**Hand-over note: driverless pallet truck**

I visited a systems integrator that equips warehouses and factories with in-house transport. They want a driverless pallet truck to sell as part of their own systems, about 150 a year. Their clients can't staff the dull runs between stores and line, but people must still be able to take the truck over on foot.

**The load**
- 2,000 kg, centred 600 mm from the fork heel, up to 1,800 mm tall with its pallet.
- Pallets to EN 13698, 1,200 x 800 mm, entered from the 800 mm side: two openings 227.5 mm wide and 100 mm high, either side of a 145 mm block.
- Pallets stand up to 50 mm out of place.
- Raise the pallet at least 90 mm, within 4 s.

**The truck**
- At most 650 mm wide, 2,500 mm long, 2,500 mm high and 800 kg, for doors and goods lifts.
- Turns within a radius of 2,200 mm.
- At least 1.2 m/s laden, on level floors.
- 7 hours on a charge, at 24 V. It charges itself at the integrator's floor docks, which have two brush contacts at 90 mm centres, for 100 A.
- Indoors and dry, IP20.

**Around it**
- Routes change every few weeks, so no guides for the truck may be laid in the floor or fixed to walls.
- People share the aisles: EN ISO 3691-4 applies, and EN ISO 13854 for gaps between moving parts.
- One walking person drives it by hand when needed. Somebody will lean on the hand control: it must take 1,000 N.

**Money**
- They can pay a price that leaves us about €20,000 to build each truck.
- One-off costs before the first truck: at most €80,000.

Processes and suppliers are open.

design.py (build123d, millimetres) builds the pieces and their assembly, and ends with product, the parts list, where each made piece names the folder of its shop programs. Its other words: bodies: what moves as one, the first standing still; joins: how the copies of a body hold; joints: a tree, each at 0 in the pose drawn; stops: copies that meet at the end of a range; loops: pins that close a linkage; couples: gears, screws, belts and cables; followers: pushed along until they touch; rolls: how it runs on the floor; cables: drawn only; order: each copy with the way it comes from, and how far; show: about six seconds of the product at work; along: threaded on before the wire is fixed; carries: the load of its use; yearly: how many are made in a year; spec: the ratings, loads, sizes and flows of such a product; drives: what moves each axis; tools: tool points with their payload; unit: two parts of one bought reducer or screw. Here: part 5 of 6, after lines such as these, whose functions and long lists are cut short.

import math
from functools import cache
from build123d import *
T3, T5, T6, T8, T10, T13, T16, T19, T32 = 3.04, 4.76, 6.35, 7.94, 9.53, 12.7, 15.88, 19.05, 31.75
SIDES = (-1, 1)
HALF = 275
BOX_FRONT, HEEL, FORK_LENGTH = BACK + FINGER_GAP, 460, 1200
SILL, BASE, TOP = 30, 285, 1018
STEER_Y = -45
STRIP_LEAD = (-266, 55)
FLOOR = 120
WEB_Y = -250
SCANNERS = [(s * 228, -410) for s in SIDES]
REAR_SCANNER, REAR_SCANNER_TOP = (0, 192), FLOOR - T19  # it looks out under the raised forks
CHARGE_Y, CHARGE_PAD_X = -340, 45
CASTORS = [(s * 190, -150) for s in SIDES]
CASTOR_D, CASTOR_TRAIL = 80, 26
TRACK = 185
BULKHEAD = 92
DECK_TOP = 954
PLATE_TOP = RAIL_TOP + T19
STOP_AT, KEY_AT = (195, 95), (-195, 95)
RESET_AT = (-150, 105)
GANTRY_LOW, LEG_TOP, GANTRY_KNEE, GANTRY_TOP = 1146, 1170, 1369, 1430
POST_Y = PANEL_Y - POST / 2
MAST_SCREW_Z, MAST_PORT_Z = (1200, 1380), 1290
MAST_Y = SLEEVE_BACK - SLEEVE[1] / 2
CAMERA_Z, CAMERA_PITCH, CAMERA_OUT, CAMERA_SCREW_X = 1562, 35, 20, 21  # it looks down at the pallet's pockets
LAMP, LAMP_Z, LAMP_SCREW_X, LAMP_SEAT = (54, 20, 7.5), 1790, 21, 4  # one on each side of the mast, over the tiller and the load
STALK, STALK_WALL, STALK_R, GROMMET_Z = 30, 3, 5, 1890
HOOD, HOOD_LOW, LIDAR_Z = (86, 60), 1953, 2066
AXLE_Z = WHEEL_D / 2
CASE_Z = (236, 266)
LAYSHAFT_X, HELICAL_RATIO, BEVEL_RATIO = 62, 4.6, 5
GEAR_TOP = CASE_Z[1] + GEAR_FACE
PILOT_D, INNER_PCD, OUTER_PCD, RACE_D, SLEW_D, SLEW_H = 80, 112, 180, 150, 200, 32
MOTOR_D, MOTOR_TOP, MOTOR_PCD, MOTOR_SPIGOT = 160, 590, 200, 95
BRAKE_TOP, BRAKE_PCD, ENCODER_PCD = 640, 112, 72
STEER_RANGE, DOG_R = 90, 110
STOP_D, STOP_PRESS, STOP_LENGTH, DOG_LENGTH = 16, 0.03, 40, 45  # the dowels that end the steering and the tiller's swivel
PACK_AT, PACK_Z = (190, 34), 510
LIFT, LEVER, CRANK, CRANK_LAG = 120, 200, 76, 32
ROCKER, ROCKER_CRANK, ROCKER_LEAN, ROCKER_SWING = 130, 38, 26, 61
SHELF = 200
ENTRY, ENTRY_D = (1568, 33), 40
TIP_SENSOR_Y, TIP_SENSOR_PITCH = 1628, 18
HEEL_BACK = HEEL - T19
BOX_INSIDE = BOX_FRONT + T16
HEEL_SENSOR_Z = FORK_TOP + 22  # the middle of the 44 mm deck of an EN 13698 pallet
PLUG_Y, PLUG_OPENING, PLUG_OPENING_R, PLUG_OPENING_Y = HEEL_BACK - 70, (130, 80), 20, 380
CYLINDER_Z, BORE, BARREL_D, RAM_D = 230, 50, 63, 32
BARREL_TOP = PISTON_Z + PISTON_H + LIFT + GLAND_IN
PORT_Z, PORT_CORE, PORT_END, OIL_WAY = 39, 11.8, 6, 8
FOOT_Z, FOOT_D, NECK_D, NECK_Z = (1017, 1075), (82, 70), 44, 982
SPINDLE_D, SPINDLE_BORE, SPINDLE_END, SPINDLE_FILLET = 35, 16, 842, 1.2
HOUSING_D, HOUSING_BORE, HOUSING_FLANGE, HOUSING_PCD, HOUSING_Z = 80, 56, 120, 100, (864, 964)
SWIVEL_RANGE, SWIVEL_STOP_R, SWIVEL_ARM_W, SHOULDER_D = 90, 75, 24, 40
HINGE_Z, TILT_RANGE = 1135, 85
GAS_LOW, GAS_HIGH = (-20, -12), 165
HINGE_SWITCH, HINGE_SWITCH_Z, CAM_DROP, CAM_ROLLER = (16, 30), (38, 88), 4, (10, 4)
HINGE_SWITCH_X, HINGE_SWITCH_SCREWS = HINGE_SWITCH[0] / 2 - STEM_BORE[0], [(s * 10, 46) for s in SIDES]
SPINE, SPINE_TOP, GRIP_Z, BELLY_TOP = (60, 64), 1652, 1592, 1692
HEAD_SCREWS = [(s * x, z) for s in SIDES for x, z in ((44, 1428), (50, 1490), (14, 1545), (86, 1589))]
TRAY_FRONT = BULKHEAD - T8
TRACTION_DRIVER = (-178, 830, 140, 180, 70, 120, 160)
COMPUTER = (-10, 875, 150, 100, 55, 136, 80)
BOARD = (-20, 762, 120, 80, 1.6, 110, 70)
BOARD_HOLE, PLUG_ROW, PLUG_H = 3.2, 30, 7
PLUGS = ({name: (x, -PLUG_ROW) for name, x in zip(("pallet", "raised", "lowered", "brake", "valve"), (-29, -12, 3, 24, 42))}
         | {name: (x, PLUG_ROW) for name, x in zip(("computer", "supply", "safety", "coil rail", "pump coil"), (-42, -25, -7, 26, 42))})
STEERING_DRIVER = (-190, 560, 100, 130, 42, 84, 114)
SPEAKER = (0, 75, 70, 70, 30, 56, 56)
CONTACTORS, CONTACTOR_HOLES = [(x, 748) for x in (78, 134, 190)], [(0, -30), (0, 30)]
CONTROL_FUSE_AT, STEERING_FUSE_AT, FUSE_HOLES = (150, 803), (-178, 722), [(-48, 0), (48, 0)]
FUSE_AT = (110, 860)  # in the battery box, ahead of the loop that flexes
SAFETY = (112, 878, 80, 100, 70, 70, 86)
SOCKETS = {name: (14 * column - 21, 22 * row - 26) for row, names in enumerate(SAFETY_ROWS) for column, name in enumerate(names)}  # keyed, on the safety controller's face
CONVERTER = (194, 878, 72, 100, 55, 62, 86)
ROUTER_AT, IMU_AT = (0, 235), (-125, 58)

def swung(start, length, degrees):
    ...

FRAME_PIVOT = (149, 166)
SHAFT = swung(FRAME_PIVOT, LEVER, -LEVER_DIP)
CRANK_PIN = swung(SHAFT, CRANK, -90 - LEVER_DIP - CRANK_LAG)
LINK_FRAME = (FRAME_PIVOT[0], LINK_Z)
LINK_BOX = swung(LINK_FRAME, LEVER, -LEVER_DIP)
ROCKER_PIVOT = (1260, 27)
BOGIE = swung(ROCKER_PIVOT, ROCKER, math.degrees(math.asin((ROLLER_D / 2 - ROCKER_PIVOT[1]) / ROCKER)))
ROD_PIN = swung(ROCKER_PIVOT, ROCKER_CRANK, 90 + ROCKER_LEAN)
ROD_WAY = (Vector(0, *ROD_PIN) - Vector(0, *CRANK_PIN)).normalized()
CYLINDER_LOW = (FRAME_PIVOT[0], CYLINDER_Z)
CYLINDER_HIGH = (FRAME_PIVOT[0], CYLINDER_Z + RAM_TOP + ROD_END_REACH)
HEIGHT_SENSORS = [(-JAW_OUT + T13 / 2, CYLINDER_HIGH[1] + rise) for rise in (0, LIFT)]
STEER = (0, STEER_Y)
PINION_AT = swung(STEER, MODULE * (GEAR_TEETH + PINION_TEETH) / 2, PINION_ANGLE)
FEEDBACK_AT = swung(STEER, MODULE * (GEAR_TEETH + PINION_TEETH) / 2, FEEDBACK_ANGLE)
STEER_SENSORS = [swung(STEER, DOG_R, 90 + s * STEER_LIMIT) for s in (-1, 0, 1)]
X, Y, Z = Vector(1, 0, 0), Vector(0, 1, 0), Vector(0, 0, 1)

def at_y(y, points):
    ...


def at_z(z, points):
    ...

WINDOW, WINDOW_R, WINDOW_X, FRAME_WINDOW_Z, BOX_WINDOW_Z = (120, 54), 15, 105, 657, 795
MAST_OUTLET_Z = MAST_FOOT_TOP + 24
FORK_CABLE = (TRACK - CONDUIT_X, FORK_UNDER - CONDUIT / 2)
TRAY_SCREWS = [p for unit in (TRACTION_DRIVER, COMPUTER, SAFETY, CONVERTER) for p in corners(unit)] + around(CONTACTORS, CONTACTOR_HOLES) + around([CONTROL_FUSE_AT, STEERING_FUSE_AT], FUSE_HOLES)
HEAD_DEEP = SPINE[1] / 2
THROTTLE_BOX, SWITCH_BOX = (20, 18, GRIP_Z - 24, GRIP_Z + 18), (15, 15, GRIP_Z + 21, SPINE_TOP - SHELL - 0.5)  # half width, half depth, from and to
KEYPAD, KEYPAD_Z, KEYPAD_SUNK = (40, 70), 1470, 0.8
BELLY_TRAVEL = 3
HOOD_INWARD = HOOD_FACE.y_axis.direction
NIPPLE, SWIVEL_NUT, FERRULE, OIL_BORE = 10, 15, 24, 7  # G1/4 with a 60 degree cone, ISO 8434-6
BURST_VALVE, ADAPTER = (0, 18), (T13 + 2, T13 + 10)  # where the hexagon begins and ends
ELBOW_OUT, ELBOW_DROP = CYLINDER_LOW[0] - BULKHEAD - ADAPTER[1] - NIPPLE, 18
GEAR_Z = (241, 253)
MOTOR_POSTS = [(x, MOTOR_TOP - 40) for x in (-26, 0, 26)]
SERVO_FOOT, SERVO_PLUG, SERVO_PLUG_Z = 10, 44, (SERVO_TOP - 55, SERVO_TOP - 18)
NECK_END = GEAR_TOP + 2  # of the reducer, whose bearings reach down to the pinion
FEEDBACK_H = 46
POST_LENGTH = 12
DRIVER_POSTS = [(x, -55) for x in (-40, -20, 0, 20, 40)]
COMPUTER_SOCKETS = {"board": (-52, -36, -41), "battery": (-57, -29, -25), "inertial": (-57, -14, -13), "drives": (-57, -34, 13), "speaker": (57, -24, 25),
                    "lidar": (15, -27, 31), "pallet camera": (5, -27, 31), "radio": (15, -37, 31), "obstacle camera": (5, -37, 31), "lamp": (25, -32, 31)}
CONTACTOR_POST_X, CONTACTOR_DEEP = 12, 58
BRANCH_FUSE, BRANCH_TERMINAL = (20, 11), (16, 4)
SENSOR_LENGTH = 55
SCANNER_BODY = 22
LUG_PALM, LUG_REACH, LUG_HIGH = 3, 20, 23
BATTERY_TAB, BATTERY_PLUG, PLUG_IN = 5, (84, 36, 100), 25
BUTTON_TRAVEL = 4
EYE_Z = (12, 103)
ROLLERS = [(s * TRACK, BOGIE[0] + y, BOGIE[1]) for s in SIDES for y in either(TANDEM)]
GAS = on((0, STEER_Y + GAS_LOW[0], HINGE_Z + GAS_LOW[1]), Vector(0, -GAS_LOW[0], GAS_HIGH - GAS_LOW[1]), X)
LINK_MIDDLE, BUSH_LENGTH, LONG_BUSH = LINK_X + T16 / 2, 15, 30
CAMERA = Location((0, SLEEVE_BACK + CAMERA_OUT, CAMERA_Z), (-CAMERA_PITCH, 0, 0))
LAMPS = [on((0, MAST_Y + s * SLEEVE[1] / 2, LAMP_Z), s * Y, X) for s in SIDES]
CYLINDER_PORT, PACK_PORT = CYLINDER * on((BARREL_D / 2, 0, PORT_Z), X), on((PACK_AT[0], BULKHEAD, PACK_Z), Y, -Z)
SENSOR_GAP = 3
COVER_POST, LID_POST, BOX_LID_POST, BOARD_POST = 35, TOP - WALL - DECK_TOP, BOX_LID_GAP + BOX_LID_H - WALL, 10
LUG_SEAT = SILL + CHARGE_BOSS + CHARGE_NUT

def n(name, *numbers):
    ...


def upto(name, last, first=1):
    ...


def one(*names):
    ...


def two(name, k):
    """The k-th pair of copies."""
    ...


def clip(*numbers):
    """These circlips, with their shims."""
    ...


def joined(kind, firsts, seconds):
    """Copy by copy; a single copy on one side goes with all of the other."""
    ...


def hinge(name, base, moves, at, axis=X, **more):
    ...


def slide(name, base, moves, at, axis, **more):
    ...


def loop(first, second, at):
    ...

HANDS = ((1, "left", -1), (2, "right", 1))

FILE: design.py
bodies = {
    "frame": one("Floor plate"),
    "drive unit": one("Gear case", "Steering gear", "Steering dog", "Slewing ring inner") + upto("Inner ring screw", 6),
    "wheel": one("Gear output", "Wheel hub", "Wheel tyre") + upto("Wheel screw", 6),
    "layshaft": one("Gear layshaft"),
    "rotor": one("Traction rotor", "Gear input", "Brake disc", "Encoder hub"),
    "pinion": one("Steering shaft", "Steering pinion", "Pinion washer", "Pinion screw"),
    "steering encoder": one("Steering encoder pinion"),
    "cylinder": one("Cylinder eye", "Cylinder cap", "Cylinder barrel", "Cylinder gland", "Wiper", "Breather", "Burst valve", "Hose fitting") + n("Eye bush", 5),
    "ram": one("Cylinder ram", "Piston seal", "Guide ring", "Rod end") + n("Rod nut", 3),
    "lever": one("Lever tube") + upto("Lever plate", 4) + upto("Shaft bush", 2) + upto("Clevis pin", 4) + clip(1, 2, 3, 4) + upto("Spacer", 8, 5),
    "forks": (one("Heel plate", "Box front", "Battery shelf", "Battery stop", "Battery", "Battery plug", "Fuse", "Battery lid", "Lever shaft", "Pallet sensor") + n("Link stub", 3, 4) + n("Tab", 5, 6)
              + n("Lid screw", 5, 6) + n("Panel washer", 13, 14) + n("Sensor nut", 6) + n("Clevis pin", 8) + upto("Ram spacer", 2) + clip(8, 17, 18)
              + [c for name in ("Fork", "Fork tip", "Fork nose", "Box side", "Shaft lug", "Heel gusset", "Carrier", "Battery screw", "Fuse screw", "Battery lid post", "Tip sensor", "Shaft set screw", "Shaft shim",
                                "Rocker pin", "Small pin", "Small circlip", "Fork conduit", "Conduit bush", "Heel bush", "Box grommet") for c in upto(name, 2)]
              + [c for name in ("Fork rib", "Pivot block", "Entry lug", "Tip sensor screw", "Spring pin") for c in upto(name, 4)]),
    "tiller foot": (one("Tiller foot", "Swivel arm", "Tiller bridge", "Tiller stop", "Spindle circlip", "Swivel sensor hub", "Hub set screw", "Gas spring pin") + upto("Tiller lug", 2) + upto("Tiller bush", 2)
                    + upto("Tiller bearing inner", 2)),
    "tiller": (one("Tiller stem", "Head front", "Head back", "Throttle", "Belly switch", "Hinge switch", "Keypad") + upto("Head screw", len(HEAD_SCREWS)) + upto("Stem screw", 2)
               + upto("Hinge switch screw", 2) + upto("Gas spring spacer", 2) + n("Small pin", 3, 4) + n("Small circlip", 3, 4)),
    "hinge plunger": one("Hinge plunger"),
    "gas rod": one("Gas spring rod"),
    "gas tube": one("Gas spring tube"),
    "throttle": one("Throttle shaft") + upto("Throttle wing", 2),
    "belly button": one("Belly plunger", "Belly button"),
    "stop button": one("Stop mushroom"),
}
joints = [
    hinge("steering", "frame", "drive unit", (*STEER, GEAR_TOP + SLEW_H / 2), Z, range=[-STEER_RANGE, STEER_RANGE]),
    hinge("traction", "drive unit", "wheel", (0, STEER_Y, AXLE_Z)),
    hinge("layshaft", "drive unit", "layshaft", (LAYSHAFT_X, STEER_Y, GEAR_Z[0]), Z),
    hinge("rotor", "frame", "rotor", (*STEER, MOTOR_TOP), Z),
    hinge("pinion", "frame", "pinion", (*PINION_AT, PLATE_TOP), Z),
    hinge("steering encoder", "frame", "steering encoder", (*FEEDBACK_AT, NECK_END + 25), Z),
    hinge("cylinder", "frame", "cylinder", (0, *CYLINDER_LOW)),
    slide("lift", "cylinder", "ram", (0, CYLINDER_LOW[0], CYLINDER_Z + BARREL_TOP), Z, range=[0, LIFT]),
    hinge("lever", "frame", "lever", (0, *FRAME_PIVOT)),
    hinge("lever shaft", "lever", "forks", (0, *SHAFT)),
    hinge("tiller swivel", "frame", "tiller foot", (*STEER, DECK_TOP), Z, range=[-SWIVEL_RANGE, SWIVEL_RANGE], holds_by=one("Friction washer", "Swivel arm")),
    hinge("tiller", "tiller foot", "tiller", (*STEER, HINGE_Z), range=[0, TILT_RANGE], holds_by="hand"),  # let go, the gas spring raises it
    slide("hinge plunger", "tiller", "hinge plunger", (HINGE_SWITCH_X, STEER_Y, HINGE_Z + HINGE_SWITCH_Z[0]), -Z, range=[0, CAM_DROP], holds_by=one("Hinge switch", "Hinge plunger")),
    hinge("gas spring eye", "tiller foot", "gas rod", GAS.position),
    slide("gas spring", "gas rod", "gas tube", GAS.position, GAS.z_axis.direction),
    hinge("throttle", "tiller", "throttle", (*STEER, GRIP_Z), range=[-25, 25], holds_by=one("Throttle", "Throttle shaft")),
    slide("belly button", "tiller", "belly button", (*STEER, SPINE_TOP), -Z, range=[0, BELLY_TRAVEL], holds_by=one("Belly switch", "Belly plunger")),
    slide("stop button", "frame", "stop button", (*STOP_AT, TOP), -Z, range=[0, BUTTON_TRAVEL], holds_by=one("Stop button", "Stop mushroom")),
]
loops = [loop("ram", "forks", (0, *CYLINDER_HIGH)), loop("gas tube", "tiller", (*STEER, HINGE_Z + GAS_HIGH))]
wheels = [["traction", "Wheel tyre-1"]]
for k, hand, s in HANDS:
    link, rod, rocker, bogie, entry, castor, castor_wheel = (f"{hand} {part}" for part in ("link", "rod", "rocker", "bogie", "entry roller", "castor", "castor wheel"))
    bodies |= {
        link: n("Upper link", k) + two("Bush", 1 + k),
        rod: n("Push rod", k) + n("Rod eye", k, 2 + k) + n("Rod stud", k) + n("Rod nut", k) + n("Eye bush", k, 2 + k),
        rocker: n("Rocker", k) + upto("Bush", 6 + 4 * k, 3 + 4 * k) + n("Clevis pin", 4 + k) + clip(4 + k),
        bogie: (two("Bogie plate", k) + n("Bogie pin", k) + two("Roller axle", k) + two("Bearing spacer", k) + upto("Roller bearing inner", 4 * k, 4 * k - 3)
                + upto("Shim", 18 + 4 * k, 15 + 4 * k) + two("Spacer", k) + clip(8 + k, 9 + 2 * k, 10 + 2 * k)),
        entry: n("Entry roller", k), castor: n("Castor fork", k), castor_wheel: n("Castor wheel", k)}
    joints += [hinge(link, "frame", link, (s * LINK_MIDDLE, *LINK_FRAME)), hinge(rod, "lever", rod, (s * TRACK, *CRANK_PIN)),
               hinge(rocker, "forks", rocker, (s * TRACK, *ROCKER_PIVOT)), hinge(bogie, rocker, bogie, (s * TRACK, *BOGIE), range=[0, ROCKER_SWING], holds_by="load", after={"lift": LIFT}),
               hinge(entry, "forks", entry, (s * TRACK, *ENTRY)), hinge(castor, "frame", castor, (*CASTORS[k - 1], FLOOR - 12), Z),
               hinge(castor_wheel, castor, castor_wheel, (CASTORS[k - 1][0], CASTORS[k - 1][1] + CASTOR_TRAIL, CASTOR_D / 2))]
    loops += [loop(link, "forks", (s * LINK_MIDDLE, *LINK_BOX)), loop(rod, rocker, (s * TRACK, *ROD_PIN))]
    wheels.append([castor_wheel, f"Castor wheel-{k}"])
    for r, end in ((2 * k - 1, "inner"), (2 * k, "outer")):
        roller = f"{hand} {end} roller"
        bodies[roller] = n("Roller core", r) + n("Roller tyre", r) + two("Roller bearing outer", r)
        joints.append(hinge(roller, bogie, roller, ROLLERS[r - 1]))
        wheels.append([roller, f"Roller tyre-{r}"])

# MAG welds, to ISO 13920 class B: fillets, and bevelled butts where two edges meet. The conduits are stitched; the outer lever plates are welded in a bevel, and dressed flush.
WELDS = [
    (one("Floor plate"), one("Web", "Skirt", "Bulkhead", "Bumper band") + upto("Frame rib", 2) + upto("Side plate", 2)),
    (one("Belly plate"), one("Web", "Bumper rail")), (one("Bumper band"), one("Bumper rail")),
    (one("Bulkhead"), upto("Frame rib", 2) + upto("Side plate", 2) + upto("Cylinder lug", 2) + one("Deck", "Scanner bracket")),
    *[(upto("Side plate", 2), one(name)) for name in ("Skirt", "Bumper band", "Deck", "Gantry panel", "Gantry floor", "Gantry roof")],
    (upto("Side plate", 2) + upto("Box side", 2), upto("Link stub", 4)),
    (one("Gantry panel"), one("Gantry roof", "Gantry floor")),
    (one("Gantry roof", "Gantry floor"), n("Tab", 1, 3, 2, 4)),
    (one("Mast post"), one("Mast foot")),
    (one("Mast cap"), one("Mast sleeve", "Mast stalk")), (one("Mast stalk"), one("Stalk cap")), (one("Mast sleeve"), upto("Camera cheek", 2)),
    (upto("Fork", 2), upto("Fork rib", 4)), (upto("Fork", 2), upto("Fork conduit", 2)), (one("Heel plate"), upto("Fork rib", 4)),
    (upto("Fork", 2), upto("Pivot block", 4)), (upto("Fork", 2), upto("Fork tip", 2)), (upto("Fork", 2), upto("Fork nose", 2)),
    (upto("Fork tip", 2), upto("Fork nose", 2)), (upto("Fork tip", 2), upto("Entry lug", 4)),
    (one("Heel plate"), upto("Fork", 2) + upto("Box side", 2) + upto("Shaft lug", 2) + upto("Heel gusset", 2) + one("Battery shelf")),
    (one("Battery shelf"), upto("Box side", 2) + upto("Shaft lug", 2) + upto("Heel gusset", 2) + one("Box front", "Battery stop")),
    (one("Box front"), upto("Box side", 2) + upto("Carrier", 2)),
    (upto("Box side", 2), n("Tab", 5, 6)),
    (one("Lever tube"), upto("Lever plate", 4)),
    (upto("Push rod", 2) + upto("Rod stud", 2), upto("Rod eye", 4)),
    (one("Cylinder cap"), one("Cylinder eye", "Cylinder barrel")),
    (one("Tiller foot"), upto("Tiller lug", 2) + one("Tiller bridge", "Tiller stop", "Swivel arm")), (one("Tiller stop"), upto("Tiller lug", 2)),
]
# Wrapped bushes, spring pins and the wiper are drawn at their fitted size, without the oversize that they are sold with
PRESSED = [
    (upto("Frame rib", 2), upto("Bush", 2)), (upto("Upper link", 2), upto("Bush", 6, 3)), (upto("Rocker", 2), upto("Bush", 14, 7)), (upto("Rod eye", 4) + one("Cylinder eye"), upto("Eye bush", 5)),
    (upto("Pivot block", 4), upto("Spring pin", 4)), (upto("Rocker pin", 2), upto("Spring pin", 4)), (one("Bumper band"), upto("Blanking plug", 2)), (one("Battery"), one("Battery plug")),
    (one("Mast post"), upto("Mast dowel", 2)), (one("Stalk cap"), upto("Lidar dowel", 2)), (one("Drive plate"), one("Slewing ring dowel")),
    (one("Lever tube"), upto("Shaft bush", 2)), (upto("Tiller lug", 2), upto("Tiller bush", 2)), (upto("Tiller lug", 2), one("Gas spring pin")),
    (upto("Roller core", 4), upto("Roller bearing outer", 8)), (upto("Bogie plate", 4), n("Roller axle", 1, 2, 1, 2, 3, 4, 3, 4)),
    (one("Tiller housing"), upto("Tiller bearing outer", 2)), (one("Deck"), upto("Swivel stop", 2)),
    (upto("Fork conduit", 2), upto("Conduit bush", 2)), (one("Heel plate"), upto("Heel bush", 2)),
    (one("Steering gear"), one("Steering dog")), (one("Drive plate"), upto("Steering stop", 2)),
    (one("Cylinder gland"), one("Wiper")),
]
CLIPPED = [
    (upto("Clevis pin", 8) + upto("Bogie pin", 2) + upto("Roller axle", 4) + upto("Link stub", 4), upto("Circlip", 18)),
    (upto("Small pin", 4), upto("Small circlip", 4)), (one("Tiller foot"), one("Spindle circlip")), (one("Cylinder ram"), one("Guide ring")),
]
joins = [j for kind, pairs in (("weld", WELDS), ("press", PRESSED), ("snap", CLIPPED)) for firsts, seconds in pairs for j in joined(kind, firsts, seconds)]
joins += joined("glue", one("Bumper rail", "Head back", "Tiller housing"), one("Contact strip", "Keypad", "Friction washer"))
joins += joined("glue", one("Belly plunger", "Throttle shaft", "Throttle shaft"), one("Belly button") + upto("Throttle wing", 2))


def put(copies, way=None, travel=60):
    return {"put": copies} | ({"from": list(way), "travel": travel} if way is not None else {})


def bring(copies, *moves):
    return {"put": copies, "path": [list(move) for move in moves]}


def group(name, *steps):
    return {"group": name, "steps": list(steps)}


def sides(name, first=1, travel=60, inward=False):
    """A left and a right copy, each from its own side."""
    return [put(n(name, first + k - 1), X * (-s if inward else s), travel) for k, _, s in HANDS]


def retain(numbers, *moves):
    """The shims, then their circlips, along the same way."""
    return [bring(n(name, *numbers), *moves) for name in ("Shim", "Circlip")]


def bearing(name, k):
    return n(f"{name} inner", k) + n(f"{name} outer", k)


order = []
for k, hand, s in HANDS:
    for r in (2 * k - 1, 2 * k):
        order.append(group(f"roller {r}", put(n("Roller core", r) + n("Roller tyre", r)), put(bearing("Roller bearing", 2 * r - 1), -X), put(n("Bearing spacer", r), X, 80),
                           put(bearing("Roller bearing", 2 * r), X)))
    order += [
        group(f"{hand} bogie", put(n("Bogie plate", 2 * k - 1)), put(two("Roller axle", k), -X, 120), put(n("Shim", 15 + 4 * k, 17 + 4 * k), X, 120),
              put([f"@roller {2 * k - 1}"], X, 120), put([f"@roller {2 * k}"], X, 120), put(n("Shim", 16 + 4 * k, 18 + 4 * k), X), put(n("Bogie plate", 2 * k), X), *retain((9 + 2 * k, 10 + 2 * k), 60 * X)),
        group(f"{hand} rod end", put(n("Rod stud", k)), put(n("Rod eye", 2 + k), -ROD_WAY), put(n("Eye bush", 2 + k), X), put(n("Rod nut", k), ROD_WAY)),
        group(f"{hand} rod", put(n("Push rod", k)), put(n("Rod eye", k), ROD_WAY), put(n("Eye bush", k), X), put([f"@{hand} rod end"], -ROD_WAY)),
        group(f"{hand} rocker", put(n("Rocker", k)), put(n("Bush", 3 + 4 * k, 4 + 4 * k), -X, 30), put(n("Bush", 5 + 4 * k, 6 + 4 * k), X, 30), put([f"@{hand} bogie"], -Z, 100), put(two("Spacer", k), -Z),
              put(n("Bogie pin", k), -X, 160), *retain([8 + k], 60 * X), put([f"@{hand} rod"], Z, 80), bring(n("Clevis pin", 4 + k), -s * 70 * X, 80 * Z), *retain([4 + k], s * 8 * X, 80 * Z)),
        group(f"{hand} fork", put(n("Fork", k)), put(two("Fork rib", k), -Z, 80), put(n("Fork conduit", k), -Z, 80), put(two("Pivot block", k), -Z, 80), put(n("Fork tip", k), Y), put(two("Entry lug", k), -Z, 80), put(n("Fork nose", k), -Z, 80)),
        group(f"{hand} link", put(n("Upper link", k)), put(two("Bush", 1 + k), X)),
    ]
order += [
    group("lever", put(one("Lever tube")), put(n("Lever plate", 2), -X, 90), put(n("Lever plate", 3), X, 90), put(n("Lever plate", 1), -X), put(n("Lever plate", 4), X), *sides("Shaft bush")),
    group("fork frame", put(one("Heel plate")), put(["@left fork"], Y), put(["@right fork"], Y), put(one("Battery shelf"), -Y), put(one("Battery stop"), Z), put(upto("Heel gusset", 2), -Z, 200),
          put(upto("Shaft lug", 2), -Z, 200), put(one("Box front"), -Y), put(upto("Carrier", 2), -Y), *sides("Box side"), *[bring(n("Link stub", 2 + k), -s * 60 * X, 300 * Z) for k, _, s in HANDS], put(n("Tab", 5, 6), Z),
          put(["@lever"], -Z, 200), put(upto("Shaft shim", 2), -Z, 150), put(one("Lever shaft"), X, 600), put(upto("Shaft set screw", 2), -Z),
          put(["@left rocker"], -Z, 120), put(["@right rocker"], -Z, 120), *sides("Rocker pin", travel=200), put(upto("Spring pin", 4), -Z),
          *[bring(n("Clevis pin", 2 + k), -s * 70 * X, -100 * Z) for k, _, s in HANDS], *[step for k, _, s in HANDS for step in retain([2 + k], s * 8 * X, -100 * Z)],
          put(upto("Tip sensor", 2), -Z, 80), put(upto("Tip sensor screw", 4), -Z), put(upto("Entry roller", 2), -Z, 80), *sides("Small pin", travel=100, inward=True),
          *[bring(n("Small circlip", k), s * 6 * X, -60 * Z) for k, _, s in HANDS],
          put(one("Pallet sensor"), Y, 80), bring(n("Sensor nut", 6), -55 * Y, -150 * Z), put(upto("Battery lid post", 2), Z),
          put(one("Fuse"), Y), put(upto("Fuse screw", 2), Y), put(upto("Box grommet", 2), -Y), bring(upto("Conduit bush", 2), 14 * Y, -80 * Z), bring(upto("Heel bush", 2), -14 * Y, -80 * Z)),
    group("ram", put(one("Cylinder ram")), put(one("Guide ring"), -Z), put(one("Piston seal"), -Z)),
    group("gland", put(one("Cylinder gland")), put(one("Wiper"), Z), put(one("Breather"), X)),
    group("cylinder", put(one("Cylinder cap")), put(one("Cylinder eye"), -Z), put(one("Cylinder barrel"), Z), put(n("Eye bush", 5), X), put(["@ram"], Z, 200), put(["@gland"], Z, 80),
          put(n("Rod nut", 3), Z), put(one("Rod end"), Z), put(one("Burst valve"), X)),
    group("drive unit", put(one("Gear case", "Gear input", "Gear layshaft", "Gear output")), put(one("Steering gear"), Z), put(one("Steering dog"), Z),
          put(one("Slewing ring inner", "Slewing ring outer"), Z), put(upto("Inner ring screw", 6), Z, 80), put(one("Drive plate"), Z), put(one("Slewing ring dowel"), Z), put(upto("Outer ring screw", 8), Z),
          put(upto("Steering stop", 2), Z), put(upto("Proximity sensor", 3), Z), put(upto("Sensor nut", 3), Z), put(one("Inertial sensor"), Z), put(n("Frame unit screw", 5, 6), Z),
          put(one("Wheel hub", "Wheel tyre"), -X, 200), put(upto("Wheel screw", 6), -X)),
    group("traction motor", put(one("Traction motor", "Traction rotor")), put(one("Brake", "Brake disc"), Z, 100), put(upto("Brake screw", 3), Z, 80), put(one("Encoder", "Encoder hub"), Z),
          put(upto("Encoder screw", 2), Z)),
    group("steering motor", put(one("Steering motor", "Steering shaft")), put(one("Steering pinion"), -Z, 80), put(one("Pinion washer"), -Z), put(one("Pinion screw"), -Z)),
    group("electrics", put(one("Electrics tray")), put(one("Traction controller", "Computer", "Control fuse", "Steering fuse", "Safety controller", "Converter") + upto("Contactor", 3), -Y), put(upto("Unit screw", len(TRAY_SCREWS)), -Y, 90),
          put(upto("Branch fuse", 2), -Y), put(upto("Branch fuse screw", 2), -Y), put(upto("Board post", 4), -Y), put(one("Interface board"), -Y, 90),
          put(upto("Board screw", 4), -Y, 90)),
    group("charging contacts", put(one("Charging block")), put(upto("Charging pad", 2), -Z), *[put(upto(name, 2), Z) for name in ("Charging nut", "Charging lug", "Terminal washer", "Terminal nut")]),
    group("lower mast", put(one("Mast foot")), put(one("Mast post"), Z)),
    group("sensor head", put(one("Sensor hood")), put(one("Obstacle camera"), -Y), bring(upto("Obstacle camera screw", 2), 14 * HOOD_INWARD, -120 * Z)),
    group("upper mast", put(one("Mast sleeve")), put(one("Mast cap"), Z), put(one("Mast stalk"), Z), put(one("Stalk cap"), Z), put(upto("Camera cheek", 2), Y), put(one("Grommet"), -Y), put(upto("Lidar dowel", 2), Z),
          *[put(copies, s * Y) for k, _, s in HANDS for copies in (n("Status lamp", k), two("Lamp screw", k))],
          put(["@sensor head"], Z, 140), put(one("Lidar", "Lidar window"), Z), bring(upto("Lidar screw", 2), -150 * Z, -80 * Y)),
    group("bulkhead", put(one("Bulkhead")), put(upto("Cylinder lug", 2), Y), put(one("Scanner bracket"), -Z)),
    group("stem", put(one("Tiller stem")), put(one("Hinge switch", "Hinge plunger"), -Z, 140), put(upto("Hinge switch screw", 2), -X)),
    group("top lid", put(one("Top lid")), put(one("Stop button", "Stop mushroom"), Z), put(one("Key switch", "Reset button"), Z), put(upto("Contact block", 3), -Z, 80)),
    group("tiller housing", put(one("Tiller housing")), put(bearing("Tiller bearing", 1), -Z), put(bearing("Tiller bearing", 2), Z)),
    group("throttle", put(one("Throttle", "Throttle shaft")), *sides("Throttle wing")),
    group("tiller head", put(one("Head front")), put(["@throttle"], Y), put(one("Belly switch", "Belly plunger"), Y), put(one("Head back"), Y), put(upto("Head screw", len(HEAD_SCREWS)), Y),
          put(one("Belly button"), Z), put(one("Keypad"), Y)),
    group("tiller foot", put(one("Tiller foot")), put(one("Swivel arm"), -Z, 160), put(one("Tiller bridge"), Z), put(upto("Tiller lug", 2), Z), put(one("Tiller stop"), Y), *sides("Tiller bush"),
          put(one("Gas spring rod", "Gas spring tube"), Z), put(one("Gas spring pin"), X)),

    put(one("Floor plate")), put(one("Web"), -Z), put(one("Belly plate"), -Z), put(one("Skirt"), Z), put(upto("Frame rib", 2), Y, 350), put(["@bulkhead"], Y, 120),
    *sides("Side plate"), put(one("Bumper band"), -Y, 750), put(one("Bumper rail"), -Y, 330),
    *[bring(n("Link stub", k), -s * 60 * X, 100 * Y) for k, _, s in HANDS], put(one("Deck"), Z, 250), put(one("Gantry panel"), Z, 250),
    put(one("Gantry floor"), Y, 150), put(one("Gantry roof"), Z), put(upto("Tab", 4), Y),
    *sides("Bush", travel=120), *sides("Blanking plug"), put(upto("Swivel stop", 2), Z), put(upto("Bulkhead grommet", 2), -Y),
    put(one("Speaker"), -Z, 130), bring(upto("Speaker screw", 4), 40 * Y, -120 * Z),
    bring(["@drive unit"], 335 * Z, -600 * Y), put(upto("Drive plate screw", 6), Z),
    *[put(n("Castor plate", k) + n("Castor fork", k) + n("Castor wheel", k), -Z, 130) for k in (1, 2)], put(upto("Castor screw", 8), -Z, 30),
    put(upto("Safety scanner", 3), -Z, 120), put(upto("Scanner screw", 12), -Z, 120), put(["@charging contacts"], -Z), put(upto("Charging screw", 4), -Z),
    put(one("Contact strip"), -Y, 350),
    put(one("Steering controller"), -Y, 320), put(upto("Frame unit screw", 4), -Y), put(n("Proximity sensor", 4, 5), Y, 80), put(n("Sensor nut", 4, 5), -Y),
    put(one("Power pack"), -Y, 320), put(upto("Pack screw", 2), Y), put(one("Hose adapter"), Y),
    bring(one("Steering encoder", "Steering encoder pinion"), 80 * Z, -300 * Y), put(n("Encoder screw", 3, 4), Z),
    bring(["@steering motor"], 125 * Z, -300 * Y), bring(upto("Steering motor screw", 4), 290 * Z, -400 * Y), bring(["@traction motor"], 100 * Z, -400 * Y), bring(upto("Motor screw", 4), 370 * Z, -400 * Y),
    put(["@cylinder"], Y, 100), bring(n("Clevis pin", 7), 70 * X, 100 * Y), *retain([7], -10 * X, 100 * Y), put(one("Hose fitting"), X), put(one("Hose elbow"), Y),
    put(upto("Spacer", 8, 5) + upto("Ram spacer", 2), Y), put(["@fork frame"], Y, 200),
    *[bring(n("Clevis pin", k), -s * 70 * X, -180 * Z) for k, _, s in HANDS], *[step for k, _, s in HANDS for step in retain([k], s * 10 * X, -180 * Z)],
    bring(n("Clevis pin", 8), 85 * X, 90 * Z, -450 * Y), *retain([8], -60 * X, 90 * Z, -450 * Y),
    *[bring([f"@{hand} link"], -s * 42 * X, 58 * Y, 260 * Z, 400 * Y) for k, hand, s in HANDS],
    *[step for k, _, s in HANDS for step in retain([14 + k], -s * 12 * X, 150 * Y, 250 * Z) + retain([16 + k], -s * 12 * X, 300 * Z)],
    put(["@electrics"], -Y, 320), put(upto("Tray screw", 4), -Y),
    put(one("Radio"), Y, 120), put(upto("Radio screw", 2), Z),
    put(["@lower mast"], -Y, 300), put(upto("Mast foot screw", 4), Z), put(upto("Mast screw", 2) + one("Radio grommet"), Y), put(["@upper mast"], Z, 200), put(upto("Mast dowel", 2), Y),
    put(n("Mast screw", 3, 4) + one("Camera grommet"), Y), put(one("Pallet camera"), CAMERA.y_axis.direction), put(upto("Pallet camera screw", 2), CAMERA.y_axis.direction),
    put(one("Gantry back"), Y), put(upto("Panel washer", 4), Y), put(upto("Gantry screw", 4), Y),
    put(["@tiller housing"], Z, 120), put(upto("Housing screw", 4), Z), put(one("Friction washer"), Z),
    put(upto("Lid post", 4) + upto("Cover post", 2), Z), put(upto("Cover washer", 2), Z), bring(["@top lid"], 70 * Z, -300 * Y), put(upto("Panel washer", 12, 9), Z), put(upto("Lid screw", 4), Z),
    put(["@tiller foot"], Z, 200), bring(one("Spindle circlip"), -40 * Z, -200 * Y), bring(one("Swivel sensor", "Swivel sensor hub"), -30 * Z, -200 * Y), put(upto("Swivel sensor screw", 2), -Z),
    put(one("Hub set screw"), -Y),
    put(["@stem"], Z, 220), put(upto("Gas spring spacer", 2), Z, 90), put(n("Small pin", 3, 4), X, 80), put(n("Small circlip", 3, 4), -X),
    put(["@tiller head"], Z), put(upto("Stem screw", 2), Y),
    put(one("Cover"), -Y, 260), put(n("Panel washer", 5, 6), -Y), put(n("Cover screw", 1, 2), -Y), put(n("Panel washer", 7, 8), Z), put(n("Cover screw", 3, 4), Z),
    put(one("Battery"), Z, 750), bring(upto("Battery screw", 2), -30 * Y, 250 * Z), put(one("Battery plug"), Z, 220),
    bring(one("Battery lid"), 40 * Z, 300 * Y), put(n("Panel washer", 13, 14), Z), put(n("Lid screw", 5, 6), Z),
]


def cable(d, colour, *way):
    """A run through these corners. A body's name says what carries the corners after it; None lets them hang free. A number is their radius."""
    body, radius, spots = "frame", BEND * d, []
    for item in way:
        if item is None or isinstance(item, str):
            body, radius = item, BEND * d
        elif isinstance(item, int):
            radius = item
        else:
            spots.append((body, radius, Vector(item)))
    ways = [(b - a).normalized() for (*_, a), (*_, b) in zip(spots, spots[1:])]
    through = []
    for (body, radius, spot), before, after in zip(spots, ways[:1] + ways, ways + ways[-1:]):
        reach = radius * math.tan(math.radians(before.get_angle(after) / 2))
        ends = [(spot - before * reach, before), (spot + after * reach, after)] if reach > 1 else [(spot, after)]
        through += [[body, list(point), list(heading)] for point, heading in ends if body]
    return {"d": d, "finish": f"{colour} rubber", "through": through}


def plug(name, y, z):
    """The last corners of a cable that comes to this plug of the board at y, from the height z."""
    x, up = BOARD[0] + PLUGS[name][0], BOARD[1] + PLUGS[name][1]
    return [(x, y, z)] * (z != up) + [(x, y, up), (x, TRAY_FRONT - BOARD_POST - BOARD[4] - PLUG_H, up)]


def socket(name, y=None, z=None):
    """The same for a socket of the safety controller; without y, only its mouth."""
    x, up = SAFETY[0] + SOCKETS[name][0], SAFETY[1] + SOCKETS[name][1]
    return [(x, y, z)] * (z is not None) + [(x, y, up)] * (y is not None) + [(x, FACE, up)]


def at_computer(name, way):
    """The mouth of this socket of the computer, which faces that way."""
    return Vector(COMPUTER[0], TRAY_FRONT, COMPUTER[1]) + Vector(COMPUTER_SOCKETS[name]) + way * 4


def over_gap(x, across_to, lower=0):
    """Out of the box, and in a loop that rolls with the lift over to the bulkhead's window."""
    low, far, z = FRAME_WINDOW_Z - 30 - LIFT / 2, math.copysign(2 * LOOP_X - abs(x), x), FRAME_WINDOW_Z - lower
    return [(x, LOOP_Y, BOX_WINDOW_Z - lower), (x, LOOP_Y, low), None, (x, LOOP_Y, low - LOOP_R), (far, LOOP_Y, low - LOOP_R), "frame", (far, LOOP_Y, z), (across_to, 135, z)]


def from_forks(x, y):
    """Up the front of the box, and through the bulkhead's window."""
    return [(x, BOX_FRONT - 7, UNDER_SHELF), (x, BOX_FRONT - 7, 500), None, (x, BOX_FRONT - 7, 540), (x, 125, 580), "frame", (x, 125, WINDOW_LOW), (x, y, WINDOW_LOW)]


def from_tip(s):
    z = FORK_CABLE[1]
    return ["forks", (s * TRACK, TIP_SENSOR_Y - 10, z), (s * TRACK, ENTRY[0] - 36, z), (s * FORK_CABLE[0], ENTRY[0] - 68, z), (s * FORK_CABLE[0], HEEL_BACK - 24, z),
            (s * FORK_CABLE[0], HEEL_BACK - 24, UNDER_SHELF)]


def into_nose(x, top):
    """Down behind the cover, through the drive plate's and the floor's notches and the web's slot."""
    return [(x, -158, top), (x, -158, NOSE_Z)]


def to_pad(x, s):
    """A loop in the nose, whose slack lets the charging block down through its window, to be wired outside."""
    return [(x, CHARGE_Y - 70, NOSE_Z), (s * CHARGE_PAD_X, CHARGE_Y - 70, NOSE_Z), *[(s * CHARGE_PAD_X, CHARGE_Y + LUG_REACH, z) for z in (NOSE_Z, LUG_SEAT + LUG_HIGH)]]


def down_mast(name, x, back, top):
    """Down inside the mast, out of its foot and through the deck to the computer."""
    y, z = POST_Y + 4 * back, MAST_OUTLET_Z - 4 * back
    mouth = at_computer(name, Z)
    return [(x, y, top), (x, y, z), (mouth.X, mouth.Y, z), mouth]


BEND, UNDER_SHELF, NOSE_Z, WINDOW_LOW = 3.2, SHELF - 15, 100, FRAME_WINDOW_Z - 14
LOOP_X, LOOP_Y, LOOP_R, HOSE_R = 134, 168, 76, 80  # the battery's leads flex at 7.5 diameters; EN 857 lets the hose bend to 75
FACE, LUG_Y = TRAY_FRONT - 70, TRAY_FRONT - 64  # the ends and the middles of the power posts
SERVO_FACE, CONVERTER_FACE = BULKHEAD - STEERING_DRIVER[4], TRAY_FRONT - CONVERTER[4]
W, V, U, MINUS, PLUS = (TRACTION_DRIVER[0] + x for x, _ in DRIVER_POSTS)
MAIN_IN, MAIN_OUT, PUMP_OUT, PUMP_IN, CHARGE_OUT, CHARGE_IN = (x + s * CONTACTOR_POST_X for x, _ in CONTACTORS for s in SIDES)
FUSED_Y, FUSED_R = FACE - BRANCH_FUSE[1] - BRANCH_TERMINAL[1] / 2, BRANCH_TERMINAL[0] / 2
FUSE_OUT, FUSE_IN, FUSE_Z = *(FUSE_AT[0] + s * 30 for s in SIDES), FUSE_AT[1]
CONTROL_OUT, CONTROL_IN, CONTROL_Z = *(CONTROL_FUSE_AT[0] + s * 30 for s in SIDES), CONTROL_FUSE_AT[1]
BRANCH_OUT, BRANCH_IN, BRANCH_Z = *(STEERING_FUSE_AT[0] + s * 30 for s in SIDES), STEERING_FUSE_AT[1]
PACK_PLUS, PACK_MINUS = (PACK_AT[0] + s * 22 for s in SIDES)
DRIVER_Z, CONTACTOR_Z, FUSE_FACE, FUSE_POSTS = TRACTION_DRIVER[1] + DRIVER_POSTS[0][1], CONTACTORS[0][1], TRAY_FRONT - 38, BOX_INSIDE + 38
PLUG_FACE, LOOP_LEG = PLUG_Y - BATTERY_PLUG[1] / 2, LOOP_X - LOOP_R
PACK_POST_Y, PACK_POST_Z, SENSOR_TAIL = PACK_AT[1] - 20, PACK_Z + 173, SENSOR_LENGTH + 6
SERVO_IN, SERVO_OUT = (STEERING_DRIVER[1] + z for z in (30, -30))
MODULE_LOW, MODULE_TOP = SAFETY[1] - 46, SAFETY[1] + 46
DOG_TAILS = at_z(CASE_Z[1] + DOG_LENGTH + SENSOR_GAP + SENSOR_TAIL, STEER_SENSORS)
HEIGHT_TAILS = at_y(FRAME_PIVOT[0] - 22 - SENSOR_GAP - SENSOR_TAIL, HEIGHT_SENSORS)

SCANNER_BACK, SCANNER_Z, REAR_SCANNER_Z = SCANNERS[0][1] + 40, FLOOR - SCANNER_BODY / 2, REAR_SCANNER_TOP - SCANNER_BODY / 2
ENCODER_Z, KEY_Z, BUTTON_Z, KEY_FRONT = BRAKE_TOP + 22, 976, 994, KEY_AT[1] - 15

# Rails
#   Battery rail: LiFePO4 24 V 210 Ah, through its plug and the 200 A fuse beside it; 25 mm2 (d 10) to the main contactor.
#   Charging branch: 100 A in 16 mm2 (d 8), from the plus pad through a 125 A fuse and the charging contactor. The safety controller shuts that contactor only
#     when the truck stands braked on its dock, and reads its mirror contact: the truck doesn't leave until it has opened. With the key off or the stop button pressed, it is open.
#     A flat battery is charged at its own socket.
#   Drive rail: 24 V behind the main contactor; traction controller 200 A peak, pump 105 A for 3 s a lift behind its contactor and a 125 A fuse, steering controller 50 A peak behind its own fuse.
#   Key line: 24 V from the 15 A control fuse through the key. It starts the converter, keeps both motor controllers awake, and precharges them before the main contactor shuts.
#   Control rail: 24 V 10 A from the isolated converter; interface board 7 A behind its 8 A fuse, and through it computer and safety controller.
#   Coil rail: 24 V 3 A on a plug of its own, through two relays in series in the safety controller; brake, lowering valve and pump contactor.
#   Logic rail: 3.3 V 0.5 A on the board.
# Stops
#   A scanner, a tip sensor, the safety edge or, by hand, the tiller in a brake zone: the safety controller opens the coil rail and both channels of safe torque off to each motor controller.
#   The stop button also drops the main contactor, whose mirror contact is read back. The reset button must then be pressed.
#   The belly button drives the truck away from the operator at 0.3 m/s, and then stops it. The tiller barely reaches past the nose, so by hand the truck comes toward the operator
#     at 0.25 m/s at most, from which it stops within the safety edge's travel; away from him it goes 0.8 m/s.
#   The two nose scanners see ahead, and back to within 17 degrees of the flanks. The rear one sees 180 degrees under the raised forks, and between them when they are lowered;
#     so the truck travels with raised forks, and drives forks first or lowered at 0.3 m/s at most.
#   The wedge that they leave beside each flank is reached only through their fields. After a trip there, and at every start, the truck creeps straight for its own length before it steers.
# Loads and inputs
#   Traction motor: three phases, temperature sensor and the encoder's A/B output, on the traction controller. The encoder's safe output goes to the safety controller.
#   Steering motor and its absolute encoder, centre switch and both limit switches: steering controller.
#   Pump motor: pump contactor. Brake (1.25 A), lowering valve (0.8 A) and pump contactor (0.3 A): a MOSFET each on the board, with a 36 V clamp.
#   Two height sensors and the pallet sensor: the board's inputs.
#   Main and charging contactors with their mirror contacts, three scanners, two tip sensors, safety edge, stop and reset buttons, the key's mode, steering encoder, swivel sensor
#     and the tiller's throttle, which gathers belly switch, hinge switch and keypad: safety controller.
#   Lidar, both cameras and radio (Ethernet with power), inertial sensor, voice alarm, both status lamps and the battery's CAN: computer. There is no fan.
# Free runs are tied to the frame every 150 mm; the ties, the leads' small plugs and all lugs but the charging pads' aren't drawn
cables = [
    # Power
    cable(10, "red", "forks", (26, PLUG_FACE, BOX_WINDOW_Z), (26, PLUG_FACE - 34, BOX_WINDOW_Z), (FUSE_IN, PLUG_FACE - 34, FUSE_Z), (FUSE_IN, FUSE_POSTS, FUSE_Z)),
    cable(10, "red", "forks", (FUSE_OUT, FUSE_POSTS, FUSE_Z), (FUSE_OUT, FUSE_POSTS + 33, FUSE_Z), (LOOP_LEG, FUSE_POSTS + 33, BOX_WINDOW_Z), *over_gap(LOOP_LEG, 118), (118, -78, FRAME_WINDOW_Z),
          (MAIN_IN, -78, CONTACTOR_Z), (MAIN_IN, FACE, CONTACTOR_Z)),
    cable(10, "black", "forks", (-26, PLUG_FACE, BOX_WINDOW_Z), (-26, 315, BOX_WINDOW_Z), (-LOOP_LEG, 260, BOX_WINDOW_Z), *over_gap(-LOOP_LEG, -118), (-118, -24, FRAME_WINDOW_Z),
          (MINUS, -24, DRIVER_Z), (MINUS, FACE, DRIVER_Z)),
    cable(10, "red", (MAIN_OUT, LUG_Y, CONTACTOR_Z - 6), (MAIN_OUT, LUG_Y, 704), (PLUS, LUG_Y, 704), (PLUS, LUG_Y, DRIVER_Z - 6)),
    cable(8, "red", (MAIN_OUT, FACE, CONTACTOR_Z), (MAIN_OUT, -15, CONTACTOR_Z), (PUMP_IN, -15, CONTACTOR_Z), (PUMP_IN, FACE, CONTACTOR_Z)),
    cable(8, "red", (PUMP_OUT, FUSED_Y, CONTACTOR_Z - FUSED_R), (PUMP_OUT, FUSED_Y, PACK_POST_Z), (PACK_PLUS - 6, PACK_POST_Y, PACK_POST_Z)),
    cable(8, "black", (MINUS, LUG_Y, DRIVER_Z + 6), (MINUS, LUG_Y, 815), (MINUS, -55, 815), (-100, -55, 692), (PACK_MINUS, -55, PACK_POST_Z), (PACK_MINUS, PACK_POST_Y - 6, PACK_POST_Z)),
    cable(8, "red", (MAIN_IN, LUG_Y, CONTACTOR_Z + 6), (MAIN_IN, LUG_Y, 785), (CHARGE_OUT, LUG_Y, 785), (CHARGE_OUT, LUG_Y, CONTACTOR_Z + 6)),
    cable(8, "red", (CHARGE_IN, FUSED_Y, CONTACTOR_Z + FUSED_R), (CHARGE_IN, FUSED_Y, 785), (CHARGE_IN, -60, 785), *into_nose(108, 785), *to_pad(108, 1)),
    cable(8, "black", (PACK_MINUS, PACK_POST_Y, PACK_POST_Z + 4), (PACK_MINUS, PACK_POST_Y, 718), (PACK_MINUS, -40, 718), *into_nose(99, 718), (99, -288, NOSE_Z), (12, -288, NOSE_Z), *to_pad(12, -1)),
    *[cable(10, "orange", (x, LUG_Y, DRIVER_Z - 6), (x, LUG_Y, 690), (x + 30, STEER_Y + y, 620), (x + 30, STEER_Y + y, z), (-96 - POST_LENGTH, STEER_Y + y, z)) for x, (y, z) in zip((W, V, U), MOTOR_POSTS)],
    cable(5, "red", (PLUS, FACE, DRIVER_Z), (PLUS, -8, DRIVER_Z), (BRANCH_IN, -8, BRANCH_Z), (BRANCH_IN, FUSE_FACE, BRANCH_Z)),
    cable(5, "red", (BRANCH_OUT, FUSE_FACE + 6, BRANCH_Z - 6), (BRANCH_OUT, FUSE_FACE + 6, 680), (-190, 26, 640), (-190, 26, SERVO_IN), (-190, SERVO_FACE, SERVO_IN)),
    cable(5, "black", (MINUS, LUG_Y, DRIVER_Z - 6), (MINUS, LUG_Y, 640), (-176, 28, SERVO_IN), (-176, SERVO_FACE, SERVO_IN)),
    cable(8, "orange", (PINION_AT[0] - SERVO_PLUG, PINION_AT[1], SERVO_PLUG_Z[0]), (-208, PINION_AT[1], SERVO_PLUG_Z[0]), (-204, 10, SERVO_OUT), (-204, SERVO_FACE, SERVO_OUT)),
    # Control supply
    cable(3, "red", (CHARGE_OUT, FACE, CONTACTOR_Z + 4.5), (CHARGE_OUT, 2, CONTACTOR_Z + 4.5), (CONTROL_IN, 2, CONTROL_Z), (CONTROL_IN, FUSE_FACE, CONTROL_Z)),
    cable(3, "red", (CONTROL_OUT, FUSE_FACE + 6, CONTROL_Z + 6), (CONTROL_OUT, FUSE_FACE + 6, 820), (178, FUSE_FACE + 6, 820), (178, FUSE_FACE + 6, MODULE_LOW)),
    cable(3, "black", (PACK_MINUS + 6, PACK_POST_Y, PACK_POST_Z), (232, PACK_POST_Y, PACK_POST_Z), (232, PACK_POST_Y, 850), (208, PACK_POST_Y, 850), (208, CONVERTER_FACE, 850)),
    cable(4, "black", (200, 42, MODULE_LOW), (200, 42, 818), *plug("supply", 42, 818)),
    # Coils
    cable(4, "black", (76, STEER_Y, BRAKE_TOP - 17), (96, STEER_Y, BRAKE_TOP - 17), (96, 44, BRAKE_TOP - 17), *plug("brake", 44, BRAKE_TOP - 17)),
    cable(4, "black", (PACK_AT[0], -52, PACK_Z + 18), (PACK_AT[0], -52, 560), (110, -52, 560), (110, 50, 605), *plug("valve", 50, 605)),
    cable(3, "black", (CONTACTORS[1][0], 36, CONTACTOR_Z + 23), (CONTACTORS[1][0], 36, BOARD[1] + PLUG_ROW), *plug("pump coil", 36, BOARD[1] + PLUG_ROW)),
    cable(3, "yellow", (CHARGE_IN, 62, CONTACTOR_Z + 23), (CHARGE_IN, 62, 821), (132, 62, 821), (132, 62, MODULE_LOW)),
    cable(4, "yellow", (CONTACTORS[0][0], 62, CONTACTOR_Z + 23), (CONTACTORS[0][0], 62, 805), (88, 62, 822), (88, 62, MODULE_LOW)),
    cable(3, "yellow", (104, 55, MODULE_LOW), (104, 55, 818), *plug("coil rail", 55, 818)),
    # Between the controllers
    cable(4, "violet", at_computer("board", -Z), *plug("computer", 48, BOARD[1] + PLUG_ROW)),
    cable(4, "violet", (96, 49, MODULE_LOW), (96, 49, 818), *plug("safety", 49, 818)),
    cable(5, "violet", at_computer("drives", -X), (-110, 50, 888), (-110, -12, 888), (-175, -12, 888), (-175, FACE, 888)),
    cable(5, "violet", (-200, FACE, 872), (-200, -10, 872), (-243, -10, 850), (-243, -10, SERVO_IN), (-210, 24, SERVO_IN), (-210, SERVO_FACE, SERVO_IN)),
    cable(5, "violet", "forks", (-10, PLUG_FACE, 781), (-10, 320, 781), (-LOOP_LEG - 14, 270, 781), *over_gap(-LOOP_LEG - 14, -106, 14), (-106, 55, WINDOW_LOW), (-106, 55, 850),
          at_computer("battery", -X)),
    cable(3, "yellow", *socket("traction stop", 2)[::-1], (-100, 2, 902), (-188, -6, 902), (-188, -6, 880), (-188, FACE, 880)),
    cable(3, "yellow", *socket("steering stop", -6)[::-1], (70, 0, 910), (-250, 0, 910), (-250, 0, 630), (-200, 20, 612), (-200, 20, SERVO_IN), (-200, SERVO_FACE, SERVO_IN)),
    # Drive unit
    cable(5, "grey", (42, STEER_Y, ENCODER_Z), *socket("traction encoder", STEER_Y, ENCODER_Z)),
    cable(4, "grey", (-29, STEER_Y, ENCODER_Z), (-70, STEER_Y, ENCODER_Z), (-70, -25, 862), (-174, -25, 872), (-174, FACE, 872)),
    cable(3, "grey", (-85, -35, MOTOR_TOP - 15), (-85, -35, 840), (-160, -10, 845), (-160, -10, 872), (-160, FACE, 872)),
    cable(5, "grey", (PINION_AT[0] - SERVO_PLUG, PINION_AT[1], SERVO_PLUG_Z[1]), (-228, PINION_AT[1], SERVO_PLUG_Z[1]), (-228, -10, 560), (-214, 25, SERVO_OUT), (-214, SERVO_FACE, SERVO_OUT)),
    cable(5, "grey", (*FEEDBACK_AT, PLATE_TOP + FEEDBACK_H), (*FEEDBACK_AT, 600), *socket("steering encoder", FEEDBACK_AT[1], 740)),
    cable(4, "grey", DOG_TAILS[0], (*STEER_SENSORS[0], 410), (100, 46, 410), (-135, 44, 410), (-167, 24, 470), (-167, 24, SERVO_OUT), (-167, SERVO_FACE, SERVO_OUT)),
    cable(4, "grey", DOG_TAILS[1], (*STEER_SENSORS[1], 395), (-145, 48, 395), (-176, 32, 470), (-176, 32, SERVO_OUT), (-176, SERVO_FACE, SERVO_OUT)),
    cable(4, "grey", DOG_TAILS[2], (*STEER_SENSORS[2], 440), (-186, 20, 490), (-186, 20, SERVO_OUT), (-186, SERVO_FACE, SERVO_OUT)),
    cable(4, "grey", (*IMU_AT, PLATE_TOP + 24), (*IMU_AT, 385), (-90, 70, 430), (-90, 70, 862), at_computer("inertial", -X)),
    # Lift and forks
    cable(4, "grey", HEIGHT_TAILS[0], (HEIGHT_SENSORS[0][0], 47, HEIGHT_SENSORS[0][1]), *plug("lowered", 47, 600)),
    cable(4, "grey", HEIGHT_TAILS[1], *plug("raised", 47, HEIGHT_SENSORS[1][1])),
    cable(4, "grey", "forks", (0, HEEL - 1 - SENSOR_TAIL, HEEL_SENSOR_Z), (0, 382, HEEL_SENSOR_Z), (0, 382, UNDER_SHELF - 10), (-94, 340, UNDER_SHELF - 10), *from_forks(-94, 38), *plug("pallet", 38, WINDOW_LOW)),
    cable(4, "yellow", *from_tip(-1), (94, 380, UNDER_SHELF), *from_forks(94, -30), *socket("left tip", -30, 710)),
    cable(4, "yellow", *from_tip(1), (102, 380, UNDER_SHELF), *from_forks(102, -38), *socket("right tip", -38, 710)),
    cable(6, "yellow", (0, REAR_SCANNER[1] - 40, REAR_SCANNER_Z), (0, 115, REAR_SCANNER_Z), (82, 115, REAR_SCANNER_Z), (82, 125, WINDOW_LOW), (82, -24, WINDOW_LOW), *socket("rear scanner", -24, 710)),
    # Bumper
    cable(6, "yellow", *socket("left scanner"), *into_nose(90, 874), (90, -272, NOSE_Z), (SCANNERS[0][0], -272, SCANNER_Z), (SCANNERS[0][0], SCANNER_BACK, SCANNER_Z)),
    cable(6, "yellow", *socket("right scanner"), *into_nose(116, 874), (116, -290, NOSE_Z), (SCANNERS[1][0], -330, SCANNER_Z), (SCANNERS[1][0], SCANNER_BACK, SCANNER_Z)),
    cable(3, "black", *socket("strip"), *into_nose(123, 874), (123, STRIP_LEAD[0], NOSE_Z), (170, *STRIP_LEAD), (HALF + T8, *STRIP_LEAD)),
    cable(3, "grey", at_computer("speaker", X), (66, 60, 900), (66, 20, 922), *into_nose(83, 922), (60, WEB_Y + 24, SPEAKER[1]), (SPEAKER[0] + 31, WEB_Y + 24, SPEAKER[1])),
    # Lid and mast
    cable(3, "black", (KEY_AT[0] + 8, KEY_FRONT, KEY_Z), (KEY_AT[0] + 8, 69, KEY_Z), (106, 69, KEY_Z), (106, 52, 965), (106, 52, 935), (180, 52, 935), (180, 52, MODULE_TOP)),
    cable(3, "black", (KEY_AT[0], KEY_FRONT, KEY_Z - 5), (KEY_AT[0], 65, KEY_Z - 5), (70, 65, KEY_Z - 5), (90, 44, KEY_Z - 5), (90, 44, MODULE_TOP)),
    cable(3, "red", (KEY_AT[0] - 8, KEY_FRONT, KEY_Z), (KEY_AT[0] - 8, 42, KEY_Z), (-11, 42, KEY_Z), (-11, 42, 925), (-100, 10, 925), (-203, -8, 925), (-203, -8, 886), (-203, FACE, 886)),
    cable(3, "black", (RESET_AT[0] + 15, RESET_AT[1], BUTTON_Z), (-115, RESET_AT[1], BUTTON_Z), (-70, RESET_AT[1], KEY_Z), (98, RESET_AT[1], KEY_Z), (98, 60, KEY_Z + 6), (98, 60, MODULE_TOP)),
    cable(4, "yellow", (STOP_AT[0] - 15, STOP_AT[1], BUTTON_Z), (150, STOP_AT[1], BUTTON_Z), (90, 60, BUTTON_Z), (90, 60, MODULE_TOP)),
    cable(5, "black", (0, MAST_Y, LIDAR_Z), (0, MAST_Y, 2000), *down_mast("lidar", 5, 1, 1920)),
    cable(4, "black", (0, MAST_Y - HOOD[1] / 2 - 8, HOOD_LOW + EYE_Z[0]), (0, MAST_Y - HOOD[1] / 2 - 8, GROMMET_Z), (0, MAST_Y + 1, GROMMET_Z), *down_mast("obstacle camera", -5, -1, 1830)),
    cable(5, "black", CAMERA.position, (0, POST_Y + 6, CAMERA_Z), *down_mast("pallet camera", -5, 1, 1500)),
    cable(5, "black", (*ROUTER_AT, GANTRY_LOW + T5 + 30), (*ROUTER_AT, MAST_PORT_Z - 2), (0, POST_Y - 2, MAST_PORT_Z - 2), *down_mast("radio", 5, -1, 1230)),
    cable(3, "black", LAMPS[0].position - 2 * Z, (0, POST_Y - 14, LAMP_Z - 2), (12, POST_Y - 10, LAMP_Z - 25), (12, POST_Y, LAMP_Z - 60), *down_mast("lamp", 10, 0, LAMP_Z - 120)),
    cable(3, "black", *[p.position + 2 * Z for p in LAMPS]),
    # Tiller
    cable(5, "black", "tiller", (*STEER, GRIP_Z - 24), (*STEER, 1400), (5, STEER_Y + 9, 1320), (10, STEER_Y + 15, 1290), (10, STEER_Y + 15, HINGE_Z + 30), None, (10, STEER_Y + 15, HINGE_Z - 10),
          (*STEER, FOOT_Z[1] + 22), "tiller foot", (*STEER, FOOT_Z[1]), (*STEER, SPINDLE_END), "frame", (*STEER, 815), (62, -72, 815), (62, -72, 896), *socket("tiller", -60)),
    cable(2.5, "black", "tiller", (*STEER, SWITCH_BOX[2]), (*STEER, THROTTLE_BOX[3])),
    cable(2.5, "black", "tiller", (0, STEER_Y + HEAD_DEEP - KEYPAD_SUNK, KEYPAD_Z), (0, STEER_Y + 7, KEYPAD_Z), (0, STEER_Y + 7, GRIP_Z - 24)),
    cable(2.5, "yellow", "tiller", (HINGE_SWITCH_X, STEER_Y + 10, HINGE_Z + HINGE_SWITCH_Z[1]), (HINGE_SWITCH_X, STEER_Y + 10, 1250), (-10, STEER_Y + 15, 1290), (-5, STEER_Y + 9, 1320), (-3, STEER_Y - 5, 1400), (-3, STEER_Y - 5, GRIP_Z - 24)),
    cable(4, "grey", (HOUSING_D / 2 + 1, STEER_Y, 853), (56, STEER_Y, 853), (56, STEER_Y, 912), (133, STEER_Y, 912), *socket("swivel", -15)),
    # Oil hose, DN6, EN 857 2SC, 400 bar, crimped to its two swivel ends; it is drawn as a cable
    cable(12, "black", "cylinder", (CYLINDER_PORT * Location((0, 0, BURST_VALVE[1] + SWIVEL_NUT + FERRULE))).position, "frame", HOSE_R, (PACK_AT[0], CYLINDER_LOW[0], CYLINDER_Z + PORT_Z),
          (PACK_AT[0], CYLINDER_LOW[0], PACK_Z - ELBOW_DROP - FERRULE)),
]


def lifted(rise, seconds):
    crank = swung(SHAFT, CRANK, math.degrees(math.asin((rise - LIFT / 2) / LEVER)) - 90 - CRANK_LAG)
    span, rod = math.dist(crank, ROCKER_PIVOT), math.dist(CRANK_PIN, ROD_PIN)
    lean = math.degrees(math.atan((ROCKER_PIVOT[1] - crank[1]) / (ROCKER_PIVOT[0] - crank[0])) + math.asin((ROCKER_CRANK**2 + span**2 - rod**2) / (2 * ROCKER_CRANK * span)))
    swing = round(ROCKER_LEAN - lean, 2) + 0.0
    return {"move": {"lift": rise, "left bogie": swing, "right bogie": swing}, "seconds": seconds, "steady": True}


product = {
    "name": "Driverless pallet truck, 2,000 kg",
    "yearly": 150,
